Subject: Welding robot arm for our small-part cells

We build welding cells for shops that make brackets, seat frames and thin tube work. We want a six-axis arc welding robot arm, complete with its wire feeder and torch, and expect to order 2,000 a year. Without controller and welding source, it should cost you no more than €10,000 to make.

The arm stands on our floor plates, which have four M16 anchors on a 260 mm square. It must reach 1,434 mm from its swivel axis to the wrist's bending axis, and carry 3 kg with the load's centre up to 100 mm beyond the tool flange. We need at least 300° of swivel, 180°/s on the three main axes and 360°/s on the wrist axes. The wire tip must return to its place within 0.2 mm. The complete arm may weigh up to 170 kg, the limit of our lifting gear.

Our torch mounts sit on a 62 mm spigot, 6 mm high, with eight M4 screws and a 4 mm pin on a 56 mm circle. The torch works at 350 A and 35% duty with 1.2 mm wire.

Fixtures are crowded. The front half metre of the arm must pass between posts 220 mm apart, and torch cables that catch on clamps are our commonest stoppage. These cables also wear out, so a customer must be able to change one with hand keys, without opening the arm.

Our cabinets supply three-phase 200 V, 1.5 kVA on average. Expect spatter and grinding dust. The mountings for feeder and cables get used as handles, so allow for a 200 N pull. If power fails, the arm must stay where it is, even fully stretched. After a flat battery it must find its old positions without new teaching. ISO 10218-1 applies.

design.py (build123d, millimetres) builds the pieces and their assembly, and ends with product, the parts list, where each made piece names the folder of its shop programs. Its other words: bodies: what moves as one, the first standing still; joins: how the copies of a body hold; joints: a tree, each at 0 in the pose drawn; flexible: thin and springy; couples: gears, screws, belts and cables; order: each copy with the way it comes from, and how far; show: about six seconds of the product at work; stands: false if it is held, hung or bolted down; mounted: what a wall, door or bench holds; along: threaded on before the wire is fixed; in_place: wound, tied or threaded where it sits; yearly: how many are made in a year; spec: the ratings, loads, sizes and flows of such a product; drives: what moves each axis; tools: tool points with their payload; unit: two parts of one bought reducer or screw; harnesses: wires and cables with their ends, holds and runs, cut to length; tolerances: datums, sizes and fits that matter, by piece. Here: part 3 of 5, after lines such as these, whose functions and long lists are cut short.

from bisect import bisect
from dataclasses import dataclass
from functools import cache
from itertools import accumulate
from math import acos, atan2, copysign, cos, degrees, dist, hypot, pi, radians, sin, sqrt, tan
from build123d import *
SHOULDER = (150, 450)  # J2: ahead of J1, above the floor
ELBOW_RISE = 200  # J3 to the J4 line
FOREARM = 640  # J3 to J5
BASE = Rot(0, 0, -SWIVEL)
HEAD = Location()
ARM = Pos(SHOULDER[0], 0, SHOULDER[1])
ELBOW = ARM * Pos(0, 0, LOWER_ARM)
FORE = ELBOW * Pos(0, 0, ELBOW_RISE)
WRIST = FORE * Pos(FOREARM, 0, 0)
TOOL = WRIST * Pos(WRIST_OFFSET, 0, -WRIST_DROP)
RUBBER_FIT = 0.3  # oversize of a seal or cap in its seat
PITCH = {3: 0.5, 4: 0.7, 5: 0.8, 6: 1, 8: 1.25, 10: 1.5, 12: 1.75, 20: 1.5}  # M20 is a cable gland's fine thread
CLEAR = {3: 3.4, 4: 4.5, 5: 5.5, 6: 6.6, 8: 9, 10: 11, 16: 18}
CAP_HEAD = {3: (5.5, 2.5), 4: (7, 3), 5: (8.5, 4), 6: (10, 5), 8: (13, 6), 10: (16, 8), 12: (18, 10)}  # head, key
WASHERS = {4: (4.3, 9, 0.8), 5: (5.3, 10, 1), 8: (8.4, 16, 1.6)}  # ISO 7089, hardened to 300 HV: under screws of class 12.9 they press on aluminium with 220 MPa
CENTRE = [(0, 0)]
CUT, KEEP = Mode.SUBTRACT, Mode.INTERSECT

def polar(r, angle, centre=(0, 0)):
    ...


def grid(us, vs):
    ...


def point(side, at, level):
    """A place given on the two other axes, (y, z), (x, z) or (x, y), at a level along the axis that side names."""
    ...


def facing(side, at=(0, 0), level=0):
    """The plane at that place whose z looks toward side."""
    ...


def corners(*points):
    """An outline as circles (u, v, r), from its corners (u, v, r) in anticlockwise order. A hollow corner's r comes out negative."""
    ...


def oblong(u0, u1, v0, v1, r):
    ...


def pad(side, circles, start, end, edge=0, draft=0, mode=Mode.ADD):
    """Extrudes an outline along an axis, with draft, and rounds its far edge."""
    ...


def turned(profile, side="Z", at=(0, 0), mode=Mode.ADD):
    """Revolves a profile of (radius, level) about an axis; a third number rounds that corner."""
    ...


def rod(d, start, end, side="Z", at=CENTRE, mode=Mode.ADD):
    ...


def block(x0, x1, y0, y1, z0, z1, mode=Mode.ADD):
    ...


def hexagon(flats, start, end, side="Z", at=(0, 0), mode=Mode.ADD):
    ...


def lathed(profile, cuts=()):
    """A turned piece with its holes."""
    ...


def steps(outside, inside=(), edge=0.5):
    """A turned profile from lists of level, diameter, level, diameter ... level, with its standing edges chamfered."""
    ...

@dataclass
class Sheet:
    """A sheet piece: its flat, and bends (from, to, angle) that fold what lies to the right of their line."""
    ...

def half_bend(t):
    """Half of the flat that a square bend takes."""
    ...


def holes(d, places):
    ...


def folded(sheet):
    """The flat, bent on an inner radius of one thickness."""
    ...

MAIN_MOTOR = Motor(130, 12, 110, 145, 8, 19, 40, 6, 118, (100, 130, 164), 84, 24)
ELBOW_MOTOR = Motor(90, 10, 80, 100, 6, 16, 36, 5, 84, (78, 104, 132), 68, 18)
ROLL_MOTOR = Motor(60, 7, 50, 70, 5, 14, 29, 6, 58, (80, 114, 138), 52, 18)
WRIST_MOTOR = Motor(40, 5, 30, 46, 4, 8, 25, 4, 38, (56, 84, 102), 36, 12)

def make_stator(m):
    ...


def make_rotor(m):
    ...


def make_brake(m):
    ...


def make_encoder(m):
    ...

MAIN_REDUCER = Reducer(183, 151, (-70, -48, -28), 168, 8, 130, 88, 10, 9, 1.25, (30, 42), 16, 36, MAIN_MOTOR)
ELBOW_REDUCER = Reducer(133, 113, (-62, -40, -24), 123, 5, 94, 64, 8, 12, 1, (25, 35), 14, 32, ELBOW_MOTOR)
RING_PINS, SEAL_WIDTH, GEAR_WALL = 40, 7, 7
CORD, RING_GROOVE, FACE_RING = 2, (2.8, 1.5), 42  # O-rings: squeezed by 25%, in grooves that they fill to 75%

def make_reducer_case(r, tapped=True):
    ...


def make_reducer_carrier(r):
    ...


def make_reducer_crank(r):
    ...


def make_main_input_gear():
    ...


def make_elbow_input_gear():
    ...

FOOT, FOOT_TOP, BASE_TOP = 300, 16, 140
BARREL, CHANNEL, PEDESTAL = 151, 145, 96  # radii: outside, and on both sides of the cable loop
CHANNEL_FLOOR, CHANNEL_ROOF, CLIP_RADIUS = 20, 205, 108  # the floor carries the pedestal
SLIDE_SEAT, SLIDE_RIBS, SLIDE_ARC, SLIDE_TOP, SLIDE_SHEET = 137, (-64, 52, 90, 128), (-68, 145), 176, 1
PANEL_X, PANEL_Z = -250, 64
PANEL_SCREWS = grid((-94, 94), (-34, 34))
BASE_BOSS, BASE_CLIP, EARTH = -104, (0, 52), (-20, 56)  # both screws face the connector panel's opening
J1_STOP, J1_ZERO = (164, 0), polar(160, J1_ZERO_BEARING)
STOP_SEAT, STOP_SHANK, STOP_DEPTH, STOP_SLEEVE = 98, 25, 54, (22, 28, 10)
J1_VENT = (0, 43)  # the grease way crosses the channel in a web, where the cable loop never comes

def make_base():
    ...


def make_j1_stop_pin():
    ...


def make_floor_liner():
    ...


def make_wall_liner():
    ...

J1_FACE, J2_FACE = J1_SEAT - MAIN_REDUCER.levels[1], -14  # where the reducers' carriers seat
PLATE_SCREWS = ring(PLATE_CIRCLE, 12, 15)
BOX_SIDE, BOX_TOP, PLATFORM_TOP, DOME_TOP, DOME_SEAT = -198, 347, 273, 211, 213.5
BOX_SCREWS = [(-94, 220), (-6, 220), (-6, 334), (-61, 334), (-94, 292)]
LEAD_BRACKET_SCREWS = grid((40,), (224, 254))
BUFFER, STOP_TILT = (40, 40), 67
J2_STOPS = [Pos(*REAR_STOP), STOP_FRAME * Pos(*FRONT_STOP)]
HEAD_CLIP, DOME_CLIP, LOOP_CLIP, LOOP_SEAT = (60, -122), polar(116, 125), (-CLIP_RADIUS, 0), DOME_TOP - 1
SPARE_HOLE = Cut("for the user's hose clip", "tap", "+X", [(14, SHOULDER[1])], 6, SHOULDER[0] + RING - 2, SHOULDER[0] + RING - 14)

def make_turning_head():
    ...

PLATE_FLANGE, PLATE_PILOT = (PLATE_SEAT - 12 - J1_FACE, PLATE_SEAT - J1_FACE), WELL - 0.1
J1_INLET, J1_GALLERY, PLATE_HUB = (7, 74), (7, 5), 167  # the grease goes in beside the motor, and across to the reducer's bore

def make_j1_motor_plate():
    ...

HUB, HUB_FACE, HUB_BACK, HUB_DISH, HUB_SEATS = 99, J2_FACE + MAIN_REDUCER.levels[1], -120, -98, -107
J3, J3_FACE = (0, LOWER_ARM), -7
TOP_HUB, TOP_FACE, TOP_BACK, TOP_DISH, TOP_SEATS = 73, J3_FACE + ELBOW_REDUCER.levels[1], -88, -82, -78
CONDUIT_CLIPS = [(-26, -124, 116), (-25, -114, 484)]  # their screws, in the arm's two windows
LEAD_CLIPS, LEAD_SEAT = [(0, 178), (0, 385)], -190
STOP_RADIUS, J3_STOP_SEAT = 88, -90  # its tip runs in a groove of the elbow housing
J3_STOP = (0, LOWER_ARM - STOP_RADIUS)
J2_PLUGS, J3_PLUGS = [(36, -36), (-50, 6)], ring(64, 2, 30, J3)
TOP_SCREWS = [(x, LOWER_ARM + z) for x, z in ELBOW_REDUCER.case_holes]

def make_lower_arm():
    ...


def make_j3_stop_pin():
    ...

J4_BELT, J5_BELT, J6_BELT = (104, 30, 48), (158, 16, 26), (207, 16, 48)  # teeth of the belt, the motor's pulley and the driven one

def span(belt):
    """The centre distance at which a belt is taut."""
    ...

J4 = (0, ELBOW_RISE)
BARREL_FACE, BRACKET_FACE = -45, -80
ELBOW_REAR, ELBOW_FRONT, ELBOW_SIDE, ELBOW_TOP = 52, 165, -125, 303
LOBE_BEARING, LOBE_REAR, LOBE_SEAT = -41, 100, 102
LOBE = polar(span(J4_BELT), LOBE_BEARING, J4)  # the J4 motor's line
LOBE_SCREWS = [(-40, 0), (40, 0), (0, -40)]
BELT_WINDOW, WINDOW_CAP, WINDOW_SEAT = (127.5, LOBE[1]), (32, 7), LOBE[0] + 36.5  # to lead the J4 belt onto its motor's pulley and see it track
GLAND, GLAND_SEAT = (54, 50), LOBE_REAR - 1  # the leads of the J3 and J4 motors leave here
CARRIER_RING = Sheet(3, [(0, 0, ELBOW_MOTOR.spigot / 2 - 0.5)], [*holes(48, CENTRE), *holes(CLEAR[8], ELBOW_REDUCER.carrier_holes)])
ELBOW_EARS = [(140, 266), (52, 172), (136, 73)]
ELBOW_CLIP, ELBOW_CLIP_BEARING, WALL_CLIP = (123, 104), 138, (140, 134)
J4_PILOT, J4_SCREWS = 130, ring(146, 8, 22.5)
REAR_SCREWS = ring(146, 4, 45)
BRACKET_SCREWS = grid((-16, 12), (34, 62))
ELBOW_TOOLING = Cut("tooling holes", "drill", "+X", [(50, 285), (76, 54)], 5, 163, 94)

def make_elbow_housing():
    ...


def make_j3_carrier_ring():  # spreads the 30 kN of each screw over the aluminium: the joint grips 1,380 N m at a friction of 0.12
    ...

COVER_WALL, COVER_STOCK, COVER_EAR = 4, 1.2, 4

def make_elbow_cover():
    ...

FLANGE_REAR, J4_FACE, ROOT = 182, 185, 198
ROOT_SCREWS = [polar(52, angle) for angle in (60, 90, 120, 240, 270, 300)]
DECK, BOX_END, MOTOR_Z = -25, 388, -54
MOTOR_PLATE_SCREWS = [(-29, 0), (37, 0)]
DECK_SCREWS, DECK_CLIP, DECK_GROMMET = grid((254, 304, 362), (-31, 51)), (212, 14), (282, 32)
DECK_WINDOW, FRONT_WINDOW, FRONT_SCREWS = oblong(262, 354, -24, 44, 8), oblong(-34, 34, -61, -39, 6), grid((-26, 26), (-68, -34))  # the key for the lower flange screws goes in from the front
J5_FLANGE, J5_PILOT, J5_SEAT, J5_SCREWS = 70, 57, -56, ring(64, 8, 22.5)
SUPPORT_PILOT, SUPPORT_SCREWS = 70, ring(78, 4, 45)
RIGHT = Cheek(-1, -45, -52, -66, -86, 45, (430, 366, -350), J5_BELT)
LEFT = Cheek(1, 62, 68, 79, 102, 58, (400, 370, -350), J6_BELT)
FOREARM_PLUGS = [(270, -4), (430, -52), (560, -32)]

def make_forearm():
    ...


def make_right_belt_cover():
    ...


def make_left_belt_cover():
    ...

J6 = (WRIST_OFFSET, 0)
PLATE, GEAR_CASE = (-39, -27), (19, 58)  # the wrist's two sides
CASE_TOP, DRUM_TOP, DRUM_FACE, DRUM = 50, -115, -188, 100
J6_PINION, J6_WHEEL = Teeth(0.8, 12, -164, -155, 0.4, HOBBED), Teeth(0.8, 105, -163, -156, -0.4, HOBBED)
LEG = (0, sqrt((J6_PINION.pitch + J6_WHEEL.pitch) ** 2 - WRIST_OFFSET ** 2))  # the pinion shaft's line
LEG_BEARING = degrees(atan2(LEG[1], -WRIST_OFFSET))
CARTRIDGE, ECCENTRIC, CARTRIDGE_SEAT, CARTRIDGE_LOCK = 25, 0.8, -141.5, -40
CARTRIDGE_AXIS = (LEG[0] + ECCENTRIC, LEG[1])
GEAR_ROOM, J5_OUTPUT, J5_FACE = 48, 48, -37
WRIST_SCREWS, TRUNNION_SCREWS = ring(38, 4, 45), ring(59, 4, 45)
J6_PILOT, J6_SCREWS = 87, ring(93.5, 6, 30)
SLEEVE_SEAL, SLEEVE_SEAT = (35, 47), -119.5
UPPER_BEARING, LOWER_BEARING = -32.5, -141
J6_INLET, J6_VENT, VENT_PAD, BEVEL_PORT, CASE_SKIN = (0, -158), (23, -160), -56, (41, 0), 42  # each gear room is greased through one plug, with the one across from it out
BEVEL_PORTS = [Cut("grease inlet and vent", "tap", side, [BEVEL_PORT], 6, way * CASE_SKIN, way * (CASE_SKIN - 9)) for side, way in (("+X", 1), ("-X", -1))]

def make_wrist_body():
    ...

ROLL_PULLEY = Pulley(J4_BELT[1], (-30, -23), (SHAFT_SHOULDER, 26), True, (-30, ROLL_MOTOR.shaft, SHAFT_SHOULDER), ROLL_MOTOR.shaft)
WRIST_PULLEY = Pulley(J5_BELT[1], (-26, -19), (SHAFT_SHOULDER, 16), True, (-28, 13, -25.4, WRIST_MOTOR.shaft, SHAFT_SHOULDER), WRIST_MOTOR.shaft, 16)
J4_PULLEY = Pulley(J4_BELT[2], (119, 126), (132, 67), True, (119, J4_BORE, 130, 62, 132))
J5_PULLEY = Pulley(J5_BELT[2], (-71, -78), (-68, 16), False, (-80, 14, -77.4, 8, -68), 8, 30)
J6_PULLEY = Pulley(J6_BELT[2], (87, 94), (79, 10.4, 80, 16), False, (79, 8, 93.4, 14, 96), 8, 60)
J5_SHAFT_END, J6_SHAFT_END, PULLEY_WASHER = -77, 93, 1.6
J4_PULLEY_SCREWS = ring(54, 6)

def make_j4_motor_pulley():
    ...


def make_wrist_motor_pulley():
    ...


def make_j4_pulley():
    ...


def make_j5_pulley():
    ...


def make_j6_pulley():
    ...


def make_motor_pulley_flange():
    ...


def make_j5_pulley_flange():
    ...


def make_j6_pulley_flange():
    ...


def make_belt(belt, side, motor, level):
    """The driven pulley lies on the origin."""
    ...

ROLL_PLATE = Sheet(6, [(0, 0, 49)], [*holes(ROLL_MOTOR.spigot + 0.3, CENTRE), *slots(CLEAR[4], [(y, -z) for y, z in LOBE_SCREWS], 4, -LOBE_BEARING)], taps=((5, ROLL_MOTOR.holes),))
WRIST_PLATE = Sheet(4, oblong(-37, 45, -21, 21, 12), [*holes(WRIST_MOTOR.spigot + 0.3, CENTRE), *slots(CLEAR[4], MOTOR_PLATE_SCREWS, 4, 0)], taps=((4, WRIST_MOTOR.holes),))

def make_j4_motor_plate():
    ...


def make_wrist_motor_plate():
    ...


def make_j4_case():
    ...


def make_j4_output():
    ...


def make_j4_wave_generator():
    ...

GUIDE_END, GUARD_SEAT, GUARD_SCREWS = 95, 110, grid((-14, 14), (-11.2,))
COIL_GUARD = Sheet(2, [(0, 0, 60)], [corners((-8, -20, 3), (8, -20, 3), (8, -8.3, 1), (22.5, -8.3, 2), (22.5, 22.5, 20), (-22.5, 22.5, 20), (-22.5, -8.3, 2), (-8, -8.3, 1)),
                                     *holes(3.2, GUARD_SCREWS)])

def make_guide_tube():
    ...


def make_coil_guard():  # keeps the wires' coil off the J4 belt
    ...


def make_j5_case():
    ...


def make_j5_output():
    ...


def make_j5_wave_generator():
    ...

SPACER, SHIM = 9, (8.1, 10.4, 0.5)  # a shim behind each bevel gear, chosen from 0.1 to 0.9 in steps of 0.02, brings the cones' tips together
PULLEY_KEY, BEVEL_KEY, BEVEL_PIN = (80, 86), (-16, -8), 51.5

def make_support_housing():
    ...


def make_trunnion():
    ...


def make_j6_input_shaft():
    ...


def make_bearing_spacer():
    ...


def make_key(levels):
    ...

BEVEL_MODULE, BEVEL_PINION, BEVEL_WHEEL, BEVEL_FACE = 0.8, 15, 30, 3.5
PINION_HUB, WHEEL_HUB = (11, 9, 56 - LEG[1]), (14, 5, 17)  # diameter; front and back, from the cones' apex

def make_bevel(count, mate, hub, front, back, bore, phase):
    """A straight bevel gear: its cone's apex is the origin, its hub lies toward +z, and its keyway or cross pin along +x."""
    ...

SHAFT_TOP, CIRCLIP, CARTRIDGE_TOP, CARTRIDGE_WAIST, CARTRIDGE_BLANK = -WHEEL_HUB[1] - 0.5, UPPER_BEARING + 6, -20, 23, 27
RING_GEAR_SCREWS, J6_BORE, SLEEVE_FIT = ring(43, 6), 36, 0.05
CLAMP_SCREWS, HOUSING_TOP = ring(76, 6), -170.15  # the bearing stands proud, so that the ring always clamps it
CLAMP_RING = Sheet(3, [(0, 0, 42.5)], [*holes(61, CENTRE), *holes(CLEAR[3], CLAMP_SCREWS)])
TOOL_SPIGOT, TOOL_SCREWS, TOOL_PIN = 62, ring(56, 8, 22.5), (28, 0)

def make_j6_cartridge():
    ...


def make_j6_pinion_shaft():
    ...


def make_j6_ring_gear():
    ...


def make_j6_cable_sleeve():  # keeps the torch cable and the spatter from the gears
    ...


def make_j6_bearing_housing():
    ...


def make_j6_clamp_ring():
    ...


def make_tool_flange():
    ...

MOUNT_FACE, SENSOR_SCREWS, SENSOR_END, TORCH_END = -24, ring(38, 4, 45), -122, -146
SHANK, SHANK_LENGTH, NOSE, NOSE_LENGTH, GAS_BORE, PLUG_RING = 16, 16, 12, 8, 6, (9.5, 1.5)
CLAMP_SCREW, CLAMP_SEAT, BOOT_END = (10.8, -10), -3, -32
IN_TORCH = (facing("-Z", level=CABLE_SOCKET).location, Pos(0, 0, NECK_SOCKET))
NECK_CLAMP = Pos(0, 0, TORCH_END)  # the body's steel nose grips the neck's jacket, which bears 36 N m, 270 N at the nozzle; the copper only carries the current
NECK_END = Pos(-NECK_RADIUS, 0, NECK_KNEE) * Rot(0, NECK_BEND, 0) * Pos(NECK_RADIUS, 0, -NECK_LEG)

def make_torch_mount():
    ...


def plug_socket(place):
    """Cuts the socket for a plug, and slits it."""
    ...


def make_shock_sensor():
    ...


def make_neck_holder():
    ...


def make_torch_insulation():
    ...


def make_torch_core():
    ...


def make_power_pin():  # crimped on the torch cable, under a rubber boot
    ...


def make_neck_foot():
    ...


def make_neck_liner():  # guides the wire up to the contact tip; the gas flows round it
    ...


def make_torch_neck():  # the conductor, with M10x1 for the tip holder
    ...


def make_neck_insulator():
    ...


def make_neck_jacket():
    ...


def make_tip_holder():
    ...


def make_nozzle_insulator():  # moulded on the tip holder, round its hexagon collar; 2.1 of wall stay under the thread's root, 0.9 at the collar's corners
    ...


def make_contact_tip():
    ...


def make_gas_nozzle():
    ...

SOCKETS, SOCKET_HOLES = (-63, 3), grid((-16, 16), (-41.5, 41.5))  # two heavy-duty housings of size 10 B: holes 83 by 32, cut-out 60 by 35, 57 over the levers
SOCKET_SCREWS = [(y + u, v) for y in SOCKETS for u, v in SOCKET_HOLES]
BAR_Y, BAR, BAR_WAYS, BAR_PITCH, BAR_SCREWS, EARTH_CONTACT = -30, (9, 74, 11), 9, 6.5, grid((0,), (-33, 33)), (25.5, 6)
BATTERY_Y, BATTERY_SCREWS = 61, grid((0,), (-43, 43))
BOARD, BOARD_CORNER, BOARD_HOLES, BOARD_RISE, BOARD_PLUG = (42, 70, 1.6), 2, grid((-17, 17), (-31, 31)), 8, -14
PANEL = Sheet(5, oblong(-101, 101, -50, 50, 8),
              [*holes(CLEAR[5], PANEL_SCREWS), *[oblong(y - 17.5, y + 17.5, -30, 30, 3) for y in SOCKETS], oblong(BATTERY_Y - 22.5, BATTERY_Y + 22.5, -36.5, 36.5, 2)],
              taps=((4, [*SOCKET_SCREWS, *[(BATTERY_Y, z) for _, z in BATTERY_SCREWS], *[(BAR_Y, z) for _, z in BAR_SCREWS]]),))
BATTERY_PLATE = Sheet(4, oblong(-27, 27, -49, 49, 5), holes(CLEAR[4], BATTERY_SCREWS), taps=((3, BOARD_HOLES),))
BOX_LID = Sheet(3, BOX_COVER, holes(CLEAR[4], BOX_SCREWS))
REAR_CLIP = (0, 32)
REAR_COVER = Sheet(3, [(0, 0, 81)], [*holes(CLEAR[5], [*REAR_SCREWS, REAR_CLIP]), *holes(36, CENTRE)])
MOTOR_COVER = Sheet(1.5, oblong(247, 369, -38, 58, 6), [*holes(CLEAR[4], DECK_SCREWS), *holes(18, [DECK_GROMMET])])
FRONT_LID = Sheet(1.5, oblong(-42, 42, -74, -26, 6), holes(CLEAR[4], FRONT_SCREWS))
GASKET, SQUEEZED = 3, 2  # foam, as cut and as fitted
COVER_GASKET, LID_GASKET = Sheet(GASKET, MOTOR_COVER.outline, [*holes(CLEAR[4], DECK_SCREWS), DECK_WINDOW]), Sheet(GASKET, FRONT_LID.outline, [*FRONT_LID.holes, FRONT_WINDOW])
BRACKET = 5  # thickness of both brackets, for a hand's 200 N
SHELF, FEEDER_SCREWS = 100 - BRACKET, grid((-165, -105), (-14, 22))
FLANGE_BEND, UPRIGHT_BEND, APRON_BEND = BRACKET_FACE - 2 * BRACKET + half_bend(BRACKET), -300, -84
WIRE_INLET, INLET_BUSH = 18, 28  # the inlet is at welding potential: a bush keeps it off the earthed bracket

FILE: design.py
FEEDER_BRACKET = Sheet(BRACKET, corners((-10, -37, 5), (-10, 57, 5), (-120, 57, 10), (-150, 42, 10), (-480, 42, 8), (-480, -76, 8), (-287, -76, 2), (-287, -120, 8), (-215, -120, 8),
                                        (-190, -94, 4), (-190, -70, 4), (-130, -37, 10)),
                       [*holes(CLEAR[6], FEEDER_SCREWS), *holes(CLEAR[6], [(FLANGE_BEND + half_bend(BRACKET) + SHELF - BRACKET - z, y) for y, z in BRACKET_SCREWS]),
                        *holes(INLET_BUSH, [(UPRIGHT_BEND - half_bend(BRACKET) - ELBOW_RISE + SHELF + 2 * BRACKET, 0)]), *holes(9, grid((-466,), (-62, 28)))],
                       (((FLANGE_BEND, -40), (FLANGE_BEND, 60), -90), ((UPRIGHT_BEND, 50), (UPRIGHT_BEND, -80), 90), ((-290, APRON_BEND), (-180, APRON_BEND), -90)))
LEAD_ROOT, LEAD_BEND, LEAD_SWING = 16, 116, 40
LEAD_SHEET = Plane((LEAD_ROOT, BOX_SIDE - 2 * BRACKET + half_bend(BRACKET), 0), x_dir=(0, -1, 0), z_dir=(-1, 0, 0)).location
COUPLING_SCREWS = [(154, 322), (154, 378)]
LEAD_BRACKET = Sheet(BRACKET, corners((-42, 205, 4), (184, 205, 5), (184, 432, 5), (124, 432, 5), (124, 286, 3), (30, 286, 6), (14, 275, 4), (-42, 275, 4)),
                     [*holes(CLEAR[6], [(LEAD_ROOT + BRACKET - x - half_bend(BRACKET), z) for x, z in LEAD_BRACKET_SCREWS]), *holes(CLEAR[6], COUPLING_SCREWS)],
                     (((0, 280), (0, 200), -90), ((LEAD_BEND, 200), (LEAD_BEND, 440), LEAD_SWING)))
LEAD_ZONE = LEAD_BRACKET.allowance(LEAD_SWING) / 2
COUPLING = LEAD_SHEET * Pos(LEAD_BEND - LEAD_ZONE, 350, 2 * BRACKET) * Rot(0, -LEAD_SWING, 0) * Pos(COUPLING_SCREWS[0][0] - LEAD_BEND - LEAD_ZONE, 0, -BRACKET)


def make_connector_panel():
    return folded(PANEL)


def make_battery_plate():
    return folded(BATTERY_PLATE)


def make_cable_box_cover():
    return folded(BOX_LID)


def make_elbow_rear_cover():
    return folded(REAR_COVER)


def make_motor_cover():
    return folded(MOTOR_COVER)


def make_front_lid():
    return folded(FRONT_LID)


def make_motor_cover_gasket():
    return folded(COVER_GASKET)


def make_front_lid_gasket():
    return folded(LID_GASKET)


def make_feeder_bracket():
    return folded(FEEDER_BRACKET)


def make_lead_bracket():
    return folded(LEAD_BRACKET)


def make_battery_board():
    with BuildPart() as piece:
        pad("Z", oblong(-BOARD[0] / 2, BOARD[0] / 2, -BOARD[1] / 2, BOARD[1] / 2, BOARD_CORNER), 0, BOARD[2])
        rod(3.2, 0, BOARD[2], at=BOARD_HOLES, mode=CUT)
        rod(2.64, 0, BOARD[2], at=[(6, 23.25), (-6, -23.25)], mode=CUT)  # for the cell holder's pegs
    return piece.part


# ---------------------------------------------------------------- bought units and standard parts
IN_FEEDER = facing("-X", J4, 4).location * Rot(0, 0, 90)
FEEDER_LEAD, FEEDER_GAS, FEEDER_HOSE, FEEDER_SENSOR = (-4, -78, 150), (-168, -54, 140), (-26, -52, 162), (6, -48, 174)


def make_wire_feeder():
    floor = SHELF + FEEDER_BRACKET.thickness
    with BuildPart() as piece:
        pad("Z", oblong(-175, -95, -24, 32, 6), floor, floor + 20)  # insulating foot
        pad("Y", corners((-165, 116, 8), (4, 116, 8), (4, 282, 12), (-120, 282, 12), (-165, 240, 12)), -26, 22, 4)  # roll housing
        turned(steps((-86, 70, -80, 100, -44, 108, -26), edge=3), "Y", (-84, 226))  # motor and gear
        turned(steps((0, 36, 6, 29, 4 + SHANK_LENGTH), edge=1), "X", J4)  # torch socket
        plug_socket(IN_FEEDER)
        turned(steps((-330, 12, -312, WIRE_INLET, -180, 28, -160), edge=1), "X", J4)  # wire inlet
        turned([(0, 280), (5, 280), (5, 296), (10, 298), (13, 346, 3), (0, 346)], "Z", (-16, -14))  # pressure knob
        pad("Y", oblong(-26, 18, 130, 170, 6), -20, FEEDER_LEAD[1], 3)  # terminal box
        rod(9, 160, FEEDER_SENSOR[2], at=[FEEDER_SENSOR[:2]])  # socket for the shock sensor's loop
        pad("Y", oblong(FEEDER_GAS[0], -128, 118, 162, 5), -20, -66, 3)  # gas valve
        rod(6, floor, floor + 14, at=FEEDER_SCREWS, mode=CUT)
    return piece.part


def make_lead_coupling():
    with BuildPart() as piece:
        pad("Z", oblong(-14, 14, -38, 38, 5), 0, 16)
        turned(steps((-28, 52, -18, 62, 34, 50, 52, 30, 62), edge=2), "X", (0, 36))
        rod(6, 0, 16, at=[(0, z - 350) for _, z in COUPLING_SCREWS], mode=CUT)
    return piece.part


def make_panel_socket():
    with BuildPart() as piece:
        pad("Z", oblong(-21.5, 21.5, -46.5, 46.5, 4), 0, -5.5)
        pad("Z", oblong(-20, 20, -36, 36, 4), 0, -28, 1)
        for way in (-1, 1):  # the two locking levers, shut
            pivot, grip = (14 * way, -13), (49 * way, -27)
            rod(7, -28.5, 28.5, "X", [pivot])
            rod(6, -23, 23, "X", [grip])
            for side in (-1, 1):
                pad("X", [(*pivot, 6), (*grip, 4)], 22 * side, 24 * side)
        pad("Z", oblong(-17, 17, -29, 29, 2), 0, -28, mode=CUT)
        rod(CLEAR[4], 0, -6, at=SOCKET_HOLES, mode=CUT)
    return piece.part


SIGNAL_PINS = {1.6: grid(range(-10, 11, 4), range(-18, 19, 6))}
POWER_PINS = {4: grid((-10, 0, 10), (-18, -3)), 1.6: grid(range(-10, 11, 4), (12, 18))}


def make_socket_insert(pins):
    with BuildPart() as piece:
        pad("Z", oblong(-17, 17, -29, 29, 2), 0, -16)
        for d, places in pins.items():
            rod(d, -16, -25, at=places)
        for y in (-EARTH_CONTACT[0], EARTH_CONTACT[0]):  # the frame's earth contacts make first and break last, and bond the housing
            block(-5, 5, y - 1, y + 1, -28, -16)
        rod(6, 0, EARTH_CONTACT[1], at=[(0, EARTH_CONTACT[0])])  # their terminal
    return piece.part


def make_earth_bar():
    wide, long, high = BAR
    ways = [BAR_PITCH * (k - BAR_WAYS // 2) for k in range(BAR_WAYS)]
    with BuildPart() as piece:
        block(-wide / 2, wide / 2, -long / 2, long / 2, 0, high)
        rod(5.5, 0, wide / 2 + 3, "X", grid(ways, [high / 2]))  # clamp screws
        rod(4, 2, high, at=grid((0,), ways), mode=CUT)
        rod(CLEAR[4], 0, high, at=BAR_SCREWS, mode=CUT)
    return piece.part


@cache
def make_screw(standard, size, length):
    head, socket = CAP_HEAD[size]
    r, tip = size / 2, min(0.12 * size, 0.6)
    shank = [(0, -length), (r - tip, -length), (r, tip - length), (r, 0)]
    with BuildPart() as piece:
        if standard == "ISO4762":
            turned([*shank, (head / 2, 0), (head / 2, 0.9 * size), (head / 2 - 0.09 * size, size), (0, size)])
            hexagon(socket, 0.45 * size, size, mode=CUT)
        elif standard == "ISO7380":
            head = min(1.9 * size, 10.5)
            turned([*shank, (head / 2, 0), (head / 2, 0.08 * size), (0.45 * head, 0.22 * size), (0.22 * head, 0.55 * size), (0, 0.55 * size)])
            hexagon(0.62 * size, 0.22 * size, size, mode=CUT)
        else:
            turned([*shank, (0, 0)])
            hexagon(r, -0.39 * min(length, 1.25 * size), 0, mode=CUT)
    return piece.part


def make_ring(bore, outside, width):
    return lathed(steps((0, outside, width), (0, bore, width), 0.2))


def make_inner_ring(bore, outside, width):
    return make_ring(bore, bore + 0.32 * (outside - bore), width)


def make_outer_ring(bore, outside, width):
    return make_ring(bore + 0.32 * (outside - bore) + 0.05, outside, width)


def roller_rings(bore, outside, width):
    d = (bore + outside) / 2 - 2
    return (lathed(steps((0, d, 2, d + 5, width - 2, d, width), (0, bore, width), 0.3)),
            lathed(steps((0, outside, width), (0, d + 3, 1.97, d + 5.05, width - 1.97, d + 3, width), 0.3)))


def make_oil_seal(shaft, seat, width):
    r, wall = shaft / 2, (seat + RUBBER_FIT) / 2
    return lathed([(r + 1, width), (r, 2), (r, 1), (r + 1.5, 1), (r + 2, width - 1.5), (wall - 1.5, width - 1.5), (wall - 1.5, 0), (wall - 0.5, 0), (wall, 1), (wall, width)])


def make_o_ring(bore, cord):
    with BuildPart() as piece:
        Torus((bore + cord) / 2, cord / 2)
    return piece.part


def make_end_cap(d, width):
    return lathed([(0, -1.5), (d / 2 - 1.5, -1.5), (d / 2 - 1.5, -width), (d / 2 - 0.4, -width), ((d + RUBBER_FIT) / 2, 0.8 - width), ((d + RUBBER_FIT) / 2, 0), (0, 0)])


def make_grommet(hole, bore, wall):
    return lathed(steps((-2, hole + 4, 0, hole, wall, hole + 4, wall + 2), (-2, bore, wall + 2), 0.8))


def make_gland():
    with BuildPart() as piece:
        turned([(0, -9), (10, -9), (10, 0), (11, 0), (11, 25, 4), (0, 25)])
        for start, end in ((0, 5), (9, 19)):
            hexagon(24, start, end)
        rod(11.5, -9, 25, mode=CUT)
    return piece.part


def make_circlip():
    with BuildPart() as piece:
        rod(20, 0, 1)
        rod(16, 0, 1, mode=CUT)
        block(0, 11, -2, 2, 0, 1, CUT)
    return piece.part


def make_tapping_screw():
    with BuildPart() as piece:
        turned([(0, -9.5), (0.8, -9.5), (1.45, -8), (1.45, 0), (2.8, 0), (2.8, 2.2, 1.2), (0, 2.2)])
        for u, v in ((1.4, 0.3), (0.3, 1.4)):
            block(-u, u, -v, v, 0.9, 2.2, CUT)
    return piece.part


def make_buffer(d, height, stud, length):
    return lathed([(0, -length), (stud / 2, -length), (stud / 2, 0), (d / 2, 0), (d / 2, height, 2), (0, height)])


def make_nut():
    with BuildPart() as piece:
        hexagon(8, 0, 4.7)
        rod(5, 0, 5, mode=CUT)
    return piece.part


def make_spacer():
    with BuildPart() as piece:
        hexagon(5.5, 0, BOARD_RISE)
        rod(3, -3, 0)
        rod(3, 2, BOARD_RISE, mode=CUT)
    return piece.part


CONDUIT, TRUNK, LEAD, BRANCH, WRIST_LEADS = 40, 21, 21, 11, 10  # what the clips grip


def clip_eye(d):
    return d / 2 + 7.5, 0, d / 2 + 2


def make_clip(d, nut=False):
    """A rubber-lined P-clip: its screw stands on the origin, and the cable runs along y."""
    x, _, z = clip_eye(d)
    with BuildPart() as piece:
        rod(d + 3.9, -6, 6, "Y", [(x, z)])
        pad("Z", oblong(-6, x + 1, -5.9, 5.9, 2), 0, 2)
        rod(d + 0.1, -6, 6, "Y", [(x, z)], CUT)
        rod(CLEAR[5], 0, 2, mode=CUT)
        if nut:
            hexagon(8, 2, 6.7)
            rod(5, 2, 7, mode=CUT)
    return piece.part


# ---------------------------------------------------------------- where the pieces sit
def on(frame, side, at=(0, 0), level=0, turn=0):
    return frame * facing(side, at, level).location * Rot(0, 0, turn)


def spot(place, *at):
    return [round(v, 3) for v in (place * Pos(*at)).position]


def way(place, *toward):
    return [round(v, 5) for v in (place * Pos(*toward)).position - place.position]


# Each main drive: its reducer, the carrier's face, and the turn of the motor's sockets
DRIVES = {"J1": (MAIN_REDUCER, on(HEAD, "+Z", level=J1_FACE), 180), "J2": (MAIN_REDUCER, on(HEAD, "+Y", SHOULDER, J2_FACE), 180), "J3": (ELBOW_REDUCER, on(ELBOW, "+Y", level=J3_FACE), 180)}
AT_J1, AT_J2, AT_J3 = (place for _, place, _ in DRIVES.values())
AT_J4, AT_J5, AT_J6 = on(FORE, "+X"), on(WRIST, "+Y"), WRIST * Pos(*J6)

MOTORS = {**{axis: (r.motor, place * Pos(0, 0, r.motor_face) * Rot(0, 0, turn)) for axis, (r, place, turn) in DRIVES.items()},
          "J4": (ROLL_MOTOR, on(ELBOW, "-X", LOBE, LOBE_SEAT - ROLL_PLATE.thickness, -90)),
          "J5": (WRIST_MOTOR, on(FORE, "+Y", RIGHT.motor, RIGHT.floor, 180)),
          "J6": (WRIST_MOTOR, on(FORE, "-Y", LEFT.motor, LEFT.floor))}
M1, M2, M3, M4, M5, M6 = (place for _, place in MOTORS.values())
LEG_TURN = (LEG_BEARING * (1 + J6_WHEEL.count / J6_PINION.count) + 195) % 30 + 60  # the pinion in mesh
AT_LEG = WRIST * Pos(*LEG) * Rot(0, 0, LEG_TURN)
AT_CARTRIDGE = WRIST * Pos(*LEG)
AT_WHEEL, AT_PINION = AT_LEG * Rot(180, 0, 0), AT_J5 * Pos(0, 0, LEG[1]) * Rot(0, 0, 90)
AT_PANEL = on(BASE, "+X", (0, PANEL_Z), PANEL_X - PANEL.thickness)
AT_BAR = AT_PANEL * Pos(BAR_Y, 0, PANEL.thickness)
AT_BATTERY = AT_PANEL * Pos(BATTERY_Y, 0, -BATTERY_PLATE.thickness)
AT_REAR = on(FORE, "+X", level=ELBOW_REAR - REAR_COVER.thickness)
AT_WASHERS = [*[on(motor, "-Z", level=WRIST_PULLEY.inside[2]) for motor in (M5, M6)], on(AT_J5, "-Z", level=J5_PULLEY.inside[2]), on(AT_J5, "+Z", level=J6_PULLEY.inside[2])]
AT_NOZZLE = TOOL * NECK_END
AT_PLUGS = [*[TOOL * place for place in IN_TORCH], ELBOW * IN_FEEDER]  # the torch cable's front end, the neck, the cable's rear end
AT_EARTH = on(BASE, "-X", EARTH, BASE_BOSS - 0.6, 180)
AT_GLAND = on(ELBOW, "-X", GLAND, GLAND_SEAT)
CLIPS = {
    "Trunk clip": (TRUNK, [on(BASE, "-X", BASE_CLIP, BASE_BOSS, 90)]),
    "Loop clip": (TRUNK, [on(HEAD, "-Z", LOOP_CLIP, CHANNEL_ROOF, 180)]),  # drawn up to the channel's roof by a screw from outside
    "Conduit clip": (CONDUIT, [on(HEAD, "+Z", HEAD_CLIP, PLATFORM_TOP, -90), *[on(ARM, "-Y", (x, z), y) for x, y, z in CONDUIT_CLIPS], on(ELBOW, "-Y", ELBOW_CLIP, ELBOW_SIDE, ELBOW_CLIP_BEARING)]),
    "Branch clip": (BRANCH, [on(HEAD, "+Z", DOME_CLIP, DOME_SEAT, 305)]),
    "Wrist clip": (WRIST_LEADS, [AT_REAR * Pos(*REAR_CLIP, REAR_COVER.thickness) * Rot(0, 0, 90), on(FORE, "+Z", DECK_CLIP, DECK, -90)]),
    "Lead clip": (LEAD, [on(ARM, "-Y", at, LEAD_SEAT) for at in LEAD_CLIPS]),
    "Wall clip": (BRANCH, [on(ELBOW, "+Y", WALL_CLIP, ELBOW_SIDE + 11, 180)]),  # keeps the J3 and J4 leads off the J4 drive
}
NUT_CLIPS = ("Loop clip", "Wall clip")


def cranks(axis):
    r, place, _ = DRIVES[axis]
    return [place * Rot(0, 0, angle) * Pos(r.crank_radius, 0, 0) for angle in (0, 120, 240)]


def each(frame, side, places, level):
    return [on(frame, side, at, level) for at in places]


AT_J4_SLOTS = each(ELBOW * Pos(0, *LOBE), "-X", LOBE_SCREWS, LOBE_SEAT - ROLL_PLATE.thickness)
AT_WRIST_SLOTS = [place for motor in (M5, M6) for place in each(motor, "-Z", MOTOR_PLATE_SCREWS, -WRIST_PLATE.thickness)]
CAP, BUTTON, GRUB = "ISO4762", "ISO7380", "ISO4026"
SCREWS = {  # standard, size, length, places; cap screws are of class 12.9; all but the earth screws go in with thread lock, and plugs and gear screws with sealant
    "Earth screw": (CAP, 5, 10, each(AT_EARTH, "+Z", CENTRE, 0.8)),
    "Earth bar screw": (CAP, 4, 16, each(AT_BAR, "+Z", BAR_SCREWS, BAR[2])),
    "Panel screw": (CAP, 5, 12, each(AT_PANEL, "-Z", PANEL_SCREWS, 0)),
    "Socket screw": (CAP, 4, 10, each(AT_PANEL, "-Z", SOCKET_SCREWS, -5.5)),
    "Battery plate screw": (CAP, 4, 8, each(AT_BATTERY, "-Z", BATTERY_SCREWS, 0)),
    "Board screw": (CAP, 3, 6, each(AT_BATTERY, "+Z", BOARD_HOLES, BATTERY_PLATE.thickness + BOARD_RISE + BOARD[2])),
    "J1 case screw": (CAP, 8, 35, each(BASE, "+Z", MAIN_REDUCER.case_holes, J1_FACE + MAIN_REDUCER.levels[2])),
    "J1 carrier screw": (CAP, 10, 30, each(AT_J1, "+Z", MAIN_REDUCER.carrier_holes, MAIN_REDUCER.wall)),
    "J1 plate screw": (CAP, 8, 25, each(AT_J1, "-Z", PLATE_SCREWS, PLATE_FLANGE[0])),
    "J1 motor screw": (CAP, 8, 25, each(M1, "+Z", MAIN_MOTOR.holes, MAIN_MOTOR.thick)),
    "J2 carrier screw": (CAP, 10, 30, each(AT_J2, "+Z", MAIN_REDUCER.carrier_holes, MAIN_REDUCER.wall)),
    "J2 case screw": (CAP, 8, 60, each(ARM, "-Y", MAIN_REDUCER.case_holes, HUB_SEATS - WASHERS[8][2])),
    "J2 motor screw": (CAP, 8, 25, each(M2, "+Z", MAIN_MOTOR.holes, MAIN_MOTOR.thick)),
    "Main gear screw": (CAP, 6, 80, [on(place, "-Z", level=MAIN_REDUCER.levels[0]) for place in (AT_J1, AT_J2)]),
    "J3 case screw": (CAP, 5, 45, each(ARM, "-Y", TOP_SCREWS, TOP_SEATS - WASHERS[5][2])),
    "J3 carrier screw": (CAP, 8, 30, each(AT_J3, "+Z", ELBOW_REDUCER.carrier_holes, ELBOW_REDUCER.wall + CARRIER_RING.thickness)),
    "J3 motor screw": (CAP, 6, 20, each(M3, "+Z", ELBOW_MOTOR.holes, ELBOW_MOTOR.thick)),
    "Elbow gear screw": (CAP, 5, 70, each(AT_J3, "-Z", CENTRE, ELBOW_REDUCER.levels[0])),
    "Grease plug": (GRUB, 10, 10, [on(BASE, "-Y", J1_VENT, 0.5 - BARREL), on(AT_J1, "+Z", J1_INLET, MAIN_REDUCER.motor_face),
                                   *each(ARM, "-Y", J2_PLUGS, HUB_DISH), *each(ARM, "-Y", J3_PLUGS, TOP_DISH)]),
    "Small grease plug": (GRUB, 6, 6, [on(AT_J1, "+Y", J1_GALLERY, PLATE_HUB / 2 - 0.7), on(WRIST, "+Y", J6_INLET, GEAR_CASE[1]), on(WRIST, "-Y", J6_VENT, VENT_PAD),
                                       *[on(WRIST, cut.side, BEVEL_PORT, cut.top) * Pos(0, 0, -0.5) for cut in BEVEL_PORTS]]),
    "Blanking plug": (GRUB, 6, 8, each(HEAD, "+X", SPARE_HOLE.at, SPARE_HOLE.top)),
    "Box cover screw": (CAP, 4, 8, each(HEAD, "-Y", BOX_SCREWS, BOX_SIDE - BOX_LID.thickness)),
    "J4 case screw": (CAP, 5, 20, each(AT_J4, "+Z", J4_SCREWS, 174)),
    "J4 pulley screw": (CAP, 3, 16, each(AT_J4, "-Z", J4_PULLEY_SCREWS, J4_PULLEY.face[0])),
    "J4 motor screw": (CAP, 5, 12, each(M4, "+Z", ROLL_MOTOR.holes, ROLL_MOTOR.thick)),
    "J4 shaft screw": (BUTTON, 6, 12, each(M4, "-Z", CENTRE, ROLL_PULLEY.face[0] - 3)),
    "J4 plate screw": (CAP, 4, 14, [place * Pos(0, 0, WASHERS[4][2]) for place in AT_J4_SLOTS]),
    "Rear cover screw": (CAP, 5, 12, each(AT_REAR, "-Z", REAR_SCREWS, 0)),
    "Elbow cover screw": (CAP, 4, 12, each(ELBOW, "-Y", ELBOW_EARS, ELBOW_SIDE - COVER_EAR)),
    "Forearm screw": (CAP, 6, 20, each(FORE, "+X", ROOT_SCREWS, ROOT)),
    "Tooling plug": (GRUB, 6, 6, [place for cheek in (RIGHT, LEFT) for place in each(FORE, cheek.side, FOREARM_PLUGS, cheek.floor + cheek.way)] + each(ELBOW, "+X", ELBOW_TOOLING.at, 159.5)),
    "J5 case screw": (CAP, 3, 12, each(AT_J5, "-Z", J5_SCREWS, -62)),
    "Wrist screw": (CAP, 5, 16, each(WRIST, "+Y", WRIST_SCREWS, PLATE[1] - 1)),
    "Wrist motor screw": (CAP, 4, 10, [place for motor in (M5, M6) for place in each(motor, "+Z", WRIST_MOTOR.holes, WRIST_MOTOR.thick)]),
    "Wrist plate screw": (CAP, 4, 12, [place * Pos(0, 0, WASHERS[4][2]) for place in AT_WRIST_SLOTS]),
    "Pulley screw": (BUTTON, 4, 8, [place * Pos(0, 0, PULLEY_WASHER) for place in AT_WASHERS]),
    "Trunnion screw": (CAP, 4, 12, each(AT_J5, "+Z", TRUNNION_SCREWS, 63)),
    "Support screw": (BUTTON, 4, 8, each(AT_J5, "+Z", SUPPORT_SCREWS, 82)),
    "Bevel screw": (BUTTON, 4, 8, each(AT_LEG, "+Z", CENTRE, PULLEY_WASHER - WHEEL_HUB[1])),
    "Cartridge lock screw": (GRUB, 5, 10, each(WRIST, "+Y", [(0, CARTRIDGE_LOCK)], LEG[1] + CARTRIDGE_WAIST / 2 + 10)),
    "Clamp ring screw": (BUTTON, 3, 8, each(AT_J6, "+Z", CLAMP_SCREWS, CLAMP_RING.thickness - 170)),
    "Ring gear screw": (CAP, 3, 16, each(AT_J6, "+Z", RING_GEAR_SCREWS, J6_WHEEL.end)),
    "J6 housing screw": (CAP, 3, 12, each(AT_J6, "-Z", J6_SCREWS, -194)),
    "Right cover screw": (CAP, 4, 12, each(FORE, "-Y", RIGHT.rim(5.5), RIGHT.seat - COVER_EAR)),
    "Left cover screw": (CAP, 4, 12, each(FORE, "+Y", LEFT.rim(5.5), LEFT.seat + COVER_EAR)),
    "Motor cover screw": (BUTTON, 4, 10, each(FORE, "+Z", DECK_SCREWS, DECK + SQUEEZED + MOTOR_COVER.thickness)),
    "Front lid screw": (BUTTON, 4, 10, each(FORE, "+X", FRONT_SCREWS, BOX_END + SQUEEZED + FRONT_LID.thickness)),
    "Sensor screw": (CAP, 4, 20, each(TOOL, "+Z", SENSOR_SCREWS, -12)),
    "Torch screw": (CAP, 4, 20, each(TOOL, "-Z", TOOL_SCREWS, -14)),
    "Plug clamp screw": (CAP, 4, 10, [on(place, "-Y", CLAMP_SCREW, CLAMP_SEAT) for place in (*AT_PLUGS, TOOL * NECK_CLAMP)]),
    "Feeder bracket screw": (CAP, 6, 16, each(ELBOW, "-X", BRACKET_SCREWS, BRACKET_FACE - FEEDER_BRACKET.thickness)),
    "Feeder screw": (CAP, 6, 16, each(ELBOW, "-Z", FEEDER_SCREWS, SHELF)),
    "Lead bracket screw": (BUTTON, 6, 16, each(HEAD, "-Y", LEAD_BRACKET_SCREWS, BOX_SIDE - LEAD_BRACKET.thickness)),
    "Coupling screw": (BUTTON, 6, 20, each(COUPLING, "-Z", [(0, z - 350) for _, z in COUPLING_SCREWS], -LEAD_BRACKET.thickness)),
    **{f"{clip} screw": (BUTTON, 5, 10 if clip in ("Branch clip", "Wrist clip") else 8, [place * Pos(0, 0, 2) for place in places]) for clip, (_, places) in CLIPS.items()},
    "Loop clip screw": (CAP, 5, 12, each(HEAD, "+Z", [LOOP_CLIP], LOOP_SEAT)),
    "Wall clip screw": (BUTTON, 5, 20, each(ELBOW, "-Y", [WALL_CLIP], ELBOW_SIDE)),
}


def copies(piece, *places):
    return [place * piece for place in places]


def screws(name):
    return copies(make_screw(*SCREWS[name][:3]), *SCREWS[name][3])


def clips(name):
    return copies(make_clip(CLIPS[name][0], name in NUT_CLIPS), *CLIPS[name][1])


def up(place, level):
    return place * Pos(0, 0, level)


if __name__ == "__main__":
    roller_inner, roller_outer = roller_rings(50, 66, 8)
    assembly = Compound(children=[
        BASE * make_base(),  # Base-1
        on(BASE, "+Z", J1_STOP, STOP_SEAT) * make_j1_stop_pin(),  # J1 stop pin-1
        on(BASE, "+Z", J1_STOP, BASE_TOP) * make_ring(STOP_SLEEVE[0] - RUBBER_FIT, *STOP_SLEEVE[1:]),  # J1 stop sleeve-1
        up(BASE, CHANNEL_FLOOR) * make_floor_liner(),  # Floor liner-1
        BASE * Rot(0, 0, SLIDE_ARC[0]) * make_wall_liner(),  # Wall liner-1
        up(AT_EARTH, -0.6) * make_ring(5.3, 10, 0.6),  # Earth lock washer-1
        AT_PANEL * make_connector_panel(),  # Connector panel-1
        AT_PANEL * Pos(SOCKETS[0], 0) * make_panel_socket(),  # Panel socket-1
        AT_PANEL * Pos(SOCKETS[0], 0) * make_socket_insert(SIGNAL_PINS),  # Socket insert-1
        AT_PANEL * Pos(SOCKETS[1], 0) * make_panel_socket(),  # Power socket-1
        AT_PANEL * Pos(SOCKETS[1], 0) * make_socket_insert(POWER_PINS),  # Power insert-1
        AT_BAR * make_earth_bar(),  # Earth bar-1
        AT_BATTERY * make_battery_plate(),  # Battery plate-1
        *copies(make_spacer(), *each(AT_BATTERY, "+Z", BOARD_HOLES, BATTERY_PLATE.thickness)),  # Board spacer
        up(AT_BATTERY, BATTERY_PLATE.thickness + BOARD_RISE) * make_battery_board(),  # Battery board-1
        up(BASE, J1_FACE) * make_reducer_case(MAIN_REDUCER, False),  # J1 reducer case-1
        AT_J2 * make_reducer_case(MAIN_REDUCER),  # J2 reducer case-1
        *copies(make_reducer_carrier(MAIN_REDUCER), AT_J1, AT_J2),  # Main reducer carrier
        *copies(make_reducer_crank(MAIN_REDUCER), *cranks("J1"), *cranks("J2")),  # Main crank gear
        *copies(make_o_ring(148, CORD), *[up(place, MAIN_REDUCER.levels[1] - 5.4) for place in (AT_J1, AT_J2)]),  # Main O-ring
        *copies(make_o_ring(FACE_RING, CORD), *[up(place, CORD / 2 - RING_GROOVE[1]) for place in (AT_J1, AT_J2, AT_J3)]),  # Carrier O-ring
        *copies(make_oil_seal(*MAIN_REDUCER.seal, SEAL_WIDTH), *[up(place, MAIN_REDUCER.wall - SEAL_WIDTH) for place in (AT_J1, AT_J2)]),  # Main oil seal
        *copies(make_main_input_gear(), AT_J1 * Rot(0, 0, 180), AT_J2 * Rot(0, 0, 180)),  # Main input gear
        *copies(make_stator(MAIN_MOTOR), M1, M2),  # Main motor
        *copies(make_rotor(MAIN_MOTOR), M1, M2),  # Main rotor
        *copies(make_brake(MAIN_MOTOR), M1, M2),  # Main brake
        *copies(make_encoder(MAIN_MOTOR), M1, M2),  # Main encoder
        AT_J1 * make_j1_motor_plate(),  # J1 motor plate-1
        HEAD * make_turning_head(),  # Turning head-1
        on(HEAD, "-Y", level=BOX_SIDE) * make_cable_box_cover(),  # Cable box cover-1
        *copies(make_buffer(*BUFFER, 8, 10), *J2_STOPS),  # Stop buffer
        LEAD_SHEET * make_lead_bracket(),  # Lead bracket-1
        COUPLING * make_lead_coupling(),  # Lead coupling-1
        ARM * make_lower_arm(),  # Lower arm-1
        on(ARM, "+Y", J3_STOP, J3_STOP_SEAT) * make_j3_stop_pin(),  # J3 stop pin-1
        *copies(make_ring(*WASHERS[8]), *each(ARM, "-Y", MAIN_REDUCER.case_holes, HUB_SEATS)),  # J2 case washer
        *copies(make_ring(*WASHERS[5]), *each(ARM, "-Y", TOP_SCREWS, TOP_SEATS)),  # J3 case washer
        AT_J3 * make_reducer_case(ELBOW_REDUCER),  # J3 reducer case-1
        AT_J3 * make_reducer_carrier(ELBOW_REDUCER),  # Elbow reducer carrier-1
        *copies(make_reducer_crank(ELBOW_REDUCER), *cranks("J3")),  # Elbow crank gear
        up(AT_J3, ELBOW_REDUCER.levels[1] - 5.4) * make_o_ring(110, CORD),  # Elbow O-ring-1
        up(AT_J3, ELBOW_REDUCER.wall - SEAL_WIDTH) * make_oil_seal(*ELBOW_REDUCER.seal, SEAL_WIDTH),  # Elbow oil seal-1
        AT_J3 * Rot(0, 0, 180) * make_elbow_input_gear(),  # Elbow input gear-1
        M3 * make_stator(ELBOW_MOTOR),  # Elbow motor-1
        M3 * make_rotor(ELBOW_MOTOR),  # Elbow rotor-1
        M3 * make_brake(ELBOW_MOTOR),  # Elbow brake-1
        M3 * make_encoder(ELBOW_MOTOR),  # Elbow encoder-1
        ELBOW * make_elbow_housing(),  # Elbow housing-1
        up(AT_J3, ELBOW_REDUCER.wall) * make_j3_carrier_ring(),  # J3 carrier ring-1
        on(ELBOW, "+Y", BELT_WINDOW, WINDOW_SEAT + WINDOW_CAP[1]) * make_end_cap(*WINDOW_CAP),  # Belt window cap-1
        AT_GLAND * make_gland(),  # Motor lead gland-1
        ELBOW * make_elbow_cover(),  # Elbow cover-1
        AT_REAR * make_elbow_rear_cover(),  # Elbow rear cover-1
        on(AT_REAR, "-Z", REAR_CLIP) * make_nut(),  # Clip nut-1
        AT_REAR * make_grommet(36, 30, REAR_COVER.thickness),  # Torch cable grommet-1
        M4 * make_stator(ROLL_MOTOR),  # Roll motor-1
        M4 * make_rotor(ROLL_MOTOR),  # Roll rotor-1
        M4 * make_brake(ROLL_MOTOR),  # Roll brake-1
        M4 * make_encoder(ROLL_MOTOR),  # Roll encoder-1
        on(ELBOW, "-X", LOBE, LOBE_SEAT) * make_j4_motor_plate(),  # J4 motor plate-1
        *copies(make_ring(*WASHERS[4]), *AT_J4_SLOTS),  # J4 plate washer
        M4 * make_j4_motor_pulley(),  # J4 motor pulley-1
        on(M4, "-Z", level=ROLL_PULLEY.face[0]) * make_ring(6.4, 17, 3),  # J4 shaft washer-1
        FORE * make_belt(J4_BELT, "X", polar(span(J4_BELT), LOBE_BEARING), min(J4_PULLEY.face)),  # J4 belt-1
        AT_J4 * make_j4_pulley(),  # J4 pulley-1
        AT_J4 * make_j4_case(),  # J4 reducer case-1
        AT_J4 * make_j4_output(),  # J4 reducer output-1
        AT_J4 * make_j4_wave_generator(),  # J4 wave generator-1
        AT_J4 * make_guide_tube(),  # Guide tube-1
        up(AT_J4, GUARD_SEAT - COIL_GUARD.thickness) * make_coil_guard(),  # Coil guard-1
        *copies(make_tapping_screw(), *each(AT_J4, "-Z", GUARD_SCREWS, GUARD_SEAT - COIL_GUARD.thickness)),  # Guard screw
        FORE * make_forearm(),  # Forearm-1
        FORE * make_right_belt_cover(),  # Right belt cover-1
        FORE * make_left_belt_cover(),  # Left belt cover-1
        up(FORE, DECK + SQUEEZED - GASKET) * make_motor_cover_gasket(),  # Motor cover gasket-1
        up(FORE, DECK + SQUEEZED) * make_motor_cover(),  # Motor cover-1
        up(AT_J4, BOX_END + SQUEEZED - GASKET) * make_front_lid_gasket(),  # Front lid gasket-1
        up(AT_J4, BOX_END + SQUEEZED) * make_front_lid(),  # Front lid-1
        on(FORE, "+Z", DECK_GROMMET, DECK + SQUEEZED) * make_grommet(18, WRIST_LEADS, MOTOR_COVER.thickness),  # Motor lead grommet-1
        *copies(make_stator(WRIST_MOTOR), M5, M6),  # Wrist motor
        *copies(make_rotor(WRIST_MOTOR), M5, M6),  # Wrist rotor
        *copies(make_brake(WRIST_MOTOR), M5, M6),  # Wrist brake
        *copies(make_encoder(WRIST_MOTOR), M5, M6),  # Wrist encoder
        *copies(make_wrist_motor_plate(), *[up(motor, -WRIST_PLATE.thickness) for motor in (M5, M6)]),  # Wrist motor plate
        *copies(make_ring(*WASHERS[4]), *AT_WRIST_SLOTS),  # Wrist plate washer
        *copies(make_wrist_motor_pulley(), M5, M6),  # Wrist motor pulley
        *copies(make_motor_pulley_flange(), *[on(motor, "-Z", level=WRIST_PULLEY.face[0]) for motor in (M5, M6)]),  # Motor pulley flange
        *copies(make_ring(4.3, 12, PULLEY_WASHER), *AT_WASHERS),  # Pulley washer
        WRIST * make_belt(J5_BELT, "Y", (RIGHT.motor[0] - FOREARM, MOTOR_Z), min(J5_PULLEY.face)),  # J5 belt-1
        WRIST * make_belt(J6_BELT, "Y", (LEFT.motor[0] - FOREARM, MOTOR_Z), min(J6_PULLEY.face)),  # J6 belt-1
        AT_J5 * make_j5_pulley(),  # J5 pulley-1
        on(AT_J5, "+Z", level=J5_PULLEY.face[0]) * make_j5_pulley_flange(),  # J5 pulley flange-1
        AT_J5 * make_j5_case(),  # J5 reducer case-1
        AT_J5 * make_j5_output(),  # J5 reducer output-1
        AT_J5 * make_j5_wave_generator(),  # J5 wave generator-1
        WRIST * make_wrist_body(),  # Wrist body-1
        on(WRIST, "-Y", level=GEAR_CASE[0]) * make_end_cap(GEAR_ROOM, 4),  # Gear room cap-1
        on(WRIST, "+Z", CARTRIDGE_AXIS, CASE_TOP) * make_end_cap(28, 7),  # Shaft bore cap-1
        AT_J5 * make_support_housing(),  # Support housing-1
        up(AT_J5, 71) * make_inner_ring(30, 42, 7),  # Support bearing inner-1
        up(AT_J5, 71) * make_outer_ring(30, 42, 7),  # Support bearing outer-1
        AT_J5 * make_trunnion(),  # Trunnion-1
        *copies(make_inner_ring(8, 16, 5), up(AT_J5, 60), up(AT_J5, 74)),  # Input bearing inner
        *copies(make_outer_ring(8, 16, 5), up(AT_J5, 60), up(AT_J5, 74)),  # Input bearing outer
        AT_J5 * make_j6_input_shaft(),  # J6 input shaft-1
        *copies(make_bearing_spacer(), up(AT_J5, 65), up(AT_LEG, CIRCLIP)),  # Bearing spacer
        *copies(make_ring(*SHIM), up(AT_J5, 60 - SHIM[2]), up(AT_LEG, CIRCLIP + SPACER)),  # Bevel shim
        AT_J5 * make_key(PULLEY_KEY),  # Pulley key-1
        AT_J5 * make_j6_pulley(),  # J6 pulley-1
        on(AT_J5, "-Z", level=J6_PULLEY.face[0]) * make_j6_pulley_flange(),  # J6 pulley flange-1
        AT_PINION * make_bevel(BEVEL_PINION, BEVEL_WHEEL, *PINION_HUB, 5, 0),  # Bevel pinion-1
        on(AT_J5, "+Y", (0, BEVEL_PIN), -5) * lathed(steps((0, 2, 10), edge=0.2)),  # Bevel pin-1
        AT_WHEEL * make_bevel(BEVEL_WHEEL, BEVEL_PINION, *WHEEL_HUB, 8, LEG_TURN - 90 + 180 / BEVEL_WHEEL),  # Bevel wheel-1
        AT_LEG * make_key(BEVEL_KEY),  # Bevel key-1
        up(AT_LEG, -WHEEL_HUB[1]) * make_ring(4.3, 12, PULLEY_WASHER),  # Bevel washer-1
        AT_CARTRIDGE * make_j6_cartridge(),  # J6 cartridge-1
        up(AT_CARTRIDGE, CIRCLIP) * make_circlip(),  # Cartridge circlip-1
        AT_LEG * make_j6_pinion_shaft(),  # J6 pinion shaft-1
        up(AT_LEG, UPPER_BEARING) * make_inner_ring(8, 19, 6),  # Upper bearing inner-1
        up(AT_LEG, UPPER_BEARING) * make_outer_ring(8, 19, 6),  # Upper bearing outer-1
        up(AT_LEG, LOWER_BEARING) * make_inner_ring(12, 21, 5),  # Lower bearing inner-1
        up(AT_LEG, LOWER_BEARING) * make_outer_ring(12, 21, 5),  # Lower bearing outer-1

        AT_J6 * make_j6_ring_gear(),  # J6 ring gear-1
        AT_J6 * make_j6_cable_sleeve(),  # J6 cable sleeve-1
        up(AT_J6, SLEEVE_SEAT - SEAL_WIDTH) * make_oil_seal(*SLEEVE_SEAL, SEAL_WIDTH),  # Sleeve oil seal-1
        AT_J6 * make_j6_bearing_housing(),  # J6 bearing housing-1
        up(AT_J6, -178) * roller_inner,  # J6 bearing inner-1
        up(AT_J6, -178) * roller_outer,  # J6 bearing outer-1
        up(AT_J6, -170) * make_j6_clamp_ring(),  # J6 clamp ring-1
        on(AT_J6, "-Z", level=DRUM_FACE) * make_oil_seal(TOOL_SPIGOT, 74, 6),  # J6 oil seal-1
        AT_J6 * make_tool_flange(),  # Tool flange-1
        TOOL * Pos(*TOOL_PIN, -4) * lathed(steps((0, 4, 10), edge=0.4)),  # Tool pin-1
        TOOL * make_torch_mount(),  # Torch mount-1
        TOOL * make_shock_sensor(),  # Shock sensor-1
        TOOL * make_torch_insulation(),  # Torch insulation-1
        TOOL * make_neck_holder(),  # Neck holder-1
        TOOL * make_torch_core(),  # Torch core-1
        *copies(make_power_pin(), *AT_PLUGS[::2]),  # Power pin
        *copies(make_o_ring(*PLUG_RING), *[up(place, NOSE_LENGTH / 2) for place in AT_PLUGS]),  # Plug O-ring
        AT_PLUGS[1] * make_neck_foot(),  # Neck foot-1
        TOOL * make_torch_neck(),  # Torch neck-1
        TOOL * make_neck_insulator(),  # Neck insulator-1
        TOOL * make_neck_jacket(),  # Neck jacket-1
        TOOL * make_neck_liner(),  # Neck liner-1
        AT_NOZZLE * make_tip_holder(),  # Tip holder-1
        AT_NOZZLE * make_nozzle_insulator(),  # Nozzle insulator-1
        AT_NOZZLE * make_contact_tip(),  # Contact tip-1
        AT_NOZZLE * make_gas_nozzle(),  # Gas nozzle-1
        up(ELBOW, SHELF) * make_feeder_bracket(),  # Feeder bracket-1
        ELBOW * make_wire_feeder(),  # Wire feeder-1
        on(ELBOW, "-X", J4, UPRIGHT_BEND + half_bend(BRACKET) - BRACKET) * make_grommet(INLET_BUSH, WIRE_INLET, BRACKET),  # Inlet bush-1
        *clips("Trunk clip"),  # Trunk clip
        *clips("Loop clip"),  # Loop clip
        *clips("Conduit clip"),  # Conduit clip
        *clips("Branch clip"),  # Branch clip
        *clips("Wrist clip"),  # Wrist clip
        *clips("Lead clip"),  # Lead clip
        *clips("Wall clip"),  # Wall clip
        *screws("Earth screw"),  # Earth screw
        *screws("Earth bar screw"),  # Earth bar screw
        *screws("Panel screw"),  # Panel screw
        *screws("Socket screw"),  # Socket screw
        *screws("Battery plate screw"),  # Battery plate screw
        *screws("Board screw"),  # Board screw
        *screws("J1 case screw"),  # J1 case screw
        *screws("J1 carrier screw"),  # J1 carrier screw
        *screws("J1 plate screw"),  # J1 plate screw
        *screws("J1 motor screw"),  # J1 motor screw
        *screws("J2 carrier screw"),  # J2 carrier screw
        *screws("J2 case screw"),  # J2 case screw
        *screws("J2 motor screw"),  # J2 motor screw
        *screws("Main gear screw"),  # Main gear screw
        *screws("J3 case screw"),  # J3 case screw
        *screws("J3 carrier screw"),  # J3 carrier screw
        *screws("J3 motor screw"),  # J3 motor screw
        *screws("Elbow gear screw"),  # Elbow gear screw
        *screws("Grease plug"),  # Grease plug
        *screws("Small grease plug"),  # Small grease plug
        *screws("Blanking plug"),  # Blanking plug
        *screws("Box cover screw"),  # Box cover screw
        *screws("J4 case screw"),  # J4 case screw
        *screws("J4 pulley screw"),  # J4 pulley screw
        *screws("J4 motor screw"),  # J4 motor screw
        *screws("J4 shaft screw"),  # J4 shaft screw
        *screws("J4 plate screw"),  # J4 plate screw
        *screws("Rear cover screw"),  # Rear cover screw
        *screws("Elbow cover screw"),  # Elbow cover screw
        *screws("Forearm screw"),  # Forearm screw
        *screws("Tooling plug"),  # Tooling plug
        *screws("J5 case screw"),  # J5 case screw
        *screws("Wrist screw"),  # Wrist screw
        *screws("Wrist motor screw"),  # Wrist motor screw
        *screws("Wrist plate screw"),  # Wrist plate screw
        *screws("Pulley screw"),  # Pulley screw
        *screws("Trunnion screw"),  # Trunnion screw
        *screws("Support screw"),  # Support screw
        *screws("Bevel screw"),  # Bevel screw
        *screws("Cartridge lock screw"),  # Cartridge lock screw
        *screws("Clamp ring screw"),  # Clamp ring screw
        *screws("Ring gear screw"),  # Ring gear screw
        *screws("J6 housing screw"),  # J6 housing screw
        *screws("Right cover screw"),  # Right cover screw
        *screws("Left cover screw"),  # Left cover screw
        *screws("Motor cover screw"),  # Motor cover screw
        *screws("Front lid screw"),  # Front lid screw
        *screws("Sensor screw"),  # Sensor screw
        *screws("Torch screw"),  # Torch screw
        *screws("Plug clamp screw"),  # Plug clamp screw
        *screws("Feeder bracket screw"),  # Feeder bracket screw
        *screws("Feeder screw"),  # Feeder screw
        *screws("Lead bracket screw"),  # Lead bracket screw
        *screws("Coupling screw"),  # Coupling screw
        *screws("Trunk clip screw"),  # Trunk clip screw
        *screws("Loop clip screw"),  # Loop clip screw
        *screws("Conduit clip screw"),  # Conduit clip screw
        *screws("Branch clip screw"),  # Branch clip screw
        *screws("Wrist clip screw"),  # Wrist clip screw
        *screws("Lead clip screw"),  # Lead clip screw
        *screws("Wall clip screw"),  # Wall clip screw
    ])


# ---------------------------------------------------------------- the product
BLUE, BLACK = "#1b6cb5 paint", "black paint"
X, Y, Z, BACK, RIGHTWARD, DOWN = [1, 0, 0], [0, 1, 0], [0, 0, 1], [-1, 0, 0], [0, -1, 0], [0, 0, -1]
BEHIND_BASE, INTO_BASE = way(BASE, -1, 0, 0), way(BASE, 1, 0, 0)


def some(name, *numbers):
    return [f"{name}-{n}" for n in numbers]


def every(*names):
    return [f"{name}-{n + 1}" for name in names for n in range(len(SCREWS[name][3]))]


def washers(axis):
    return [copy.replace("screw", "washer") for copy in every(f"{axis} case screw")]


def made(material, finish, *names):
    return {name: {"folder": name.lower().replace(" ", "_"), "material": material, "finish": finish} for name in names}


def bought(name, material, finish, grams, threads=()):
    return {"bought": name, "material": material, "finish": finish, "grams": grams, **({"threads": list(threads)} if threads else {})}


def thread(size, start, end, places=CENTRE, side="Z", male=False, pitch=None, place=HEAD):
    return [{"male": male, "d": size, "pitch": pitch or PITCH[size], "from": spot(place, *point(side, at, start)), "to": spot(place, *point(side, at, end))} for at in places]


def clamp_threads(*places):
    return [hole for place in places for hole in thread(4, 0.5, 8, [CLAMP_SCREW], "Y", place=place)]
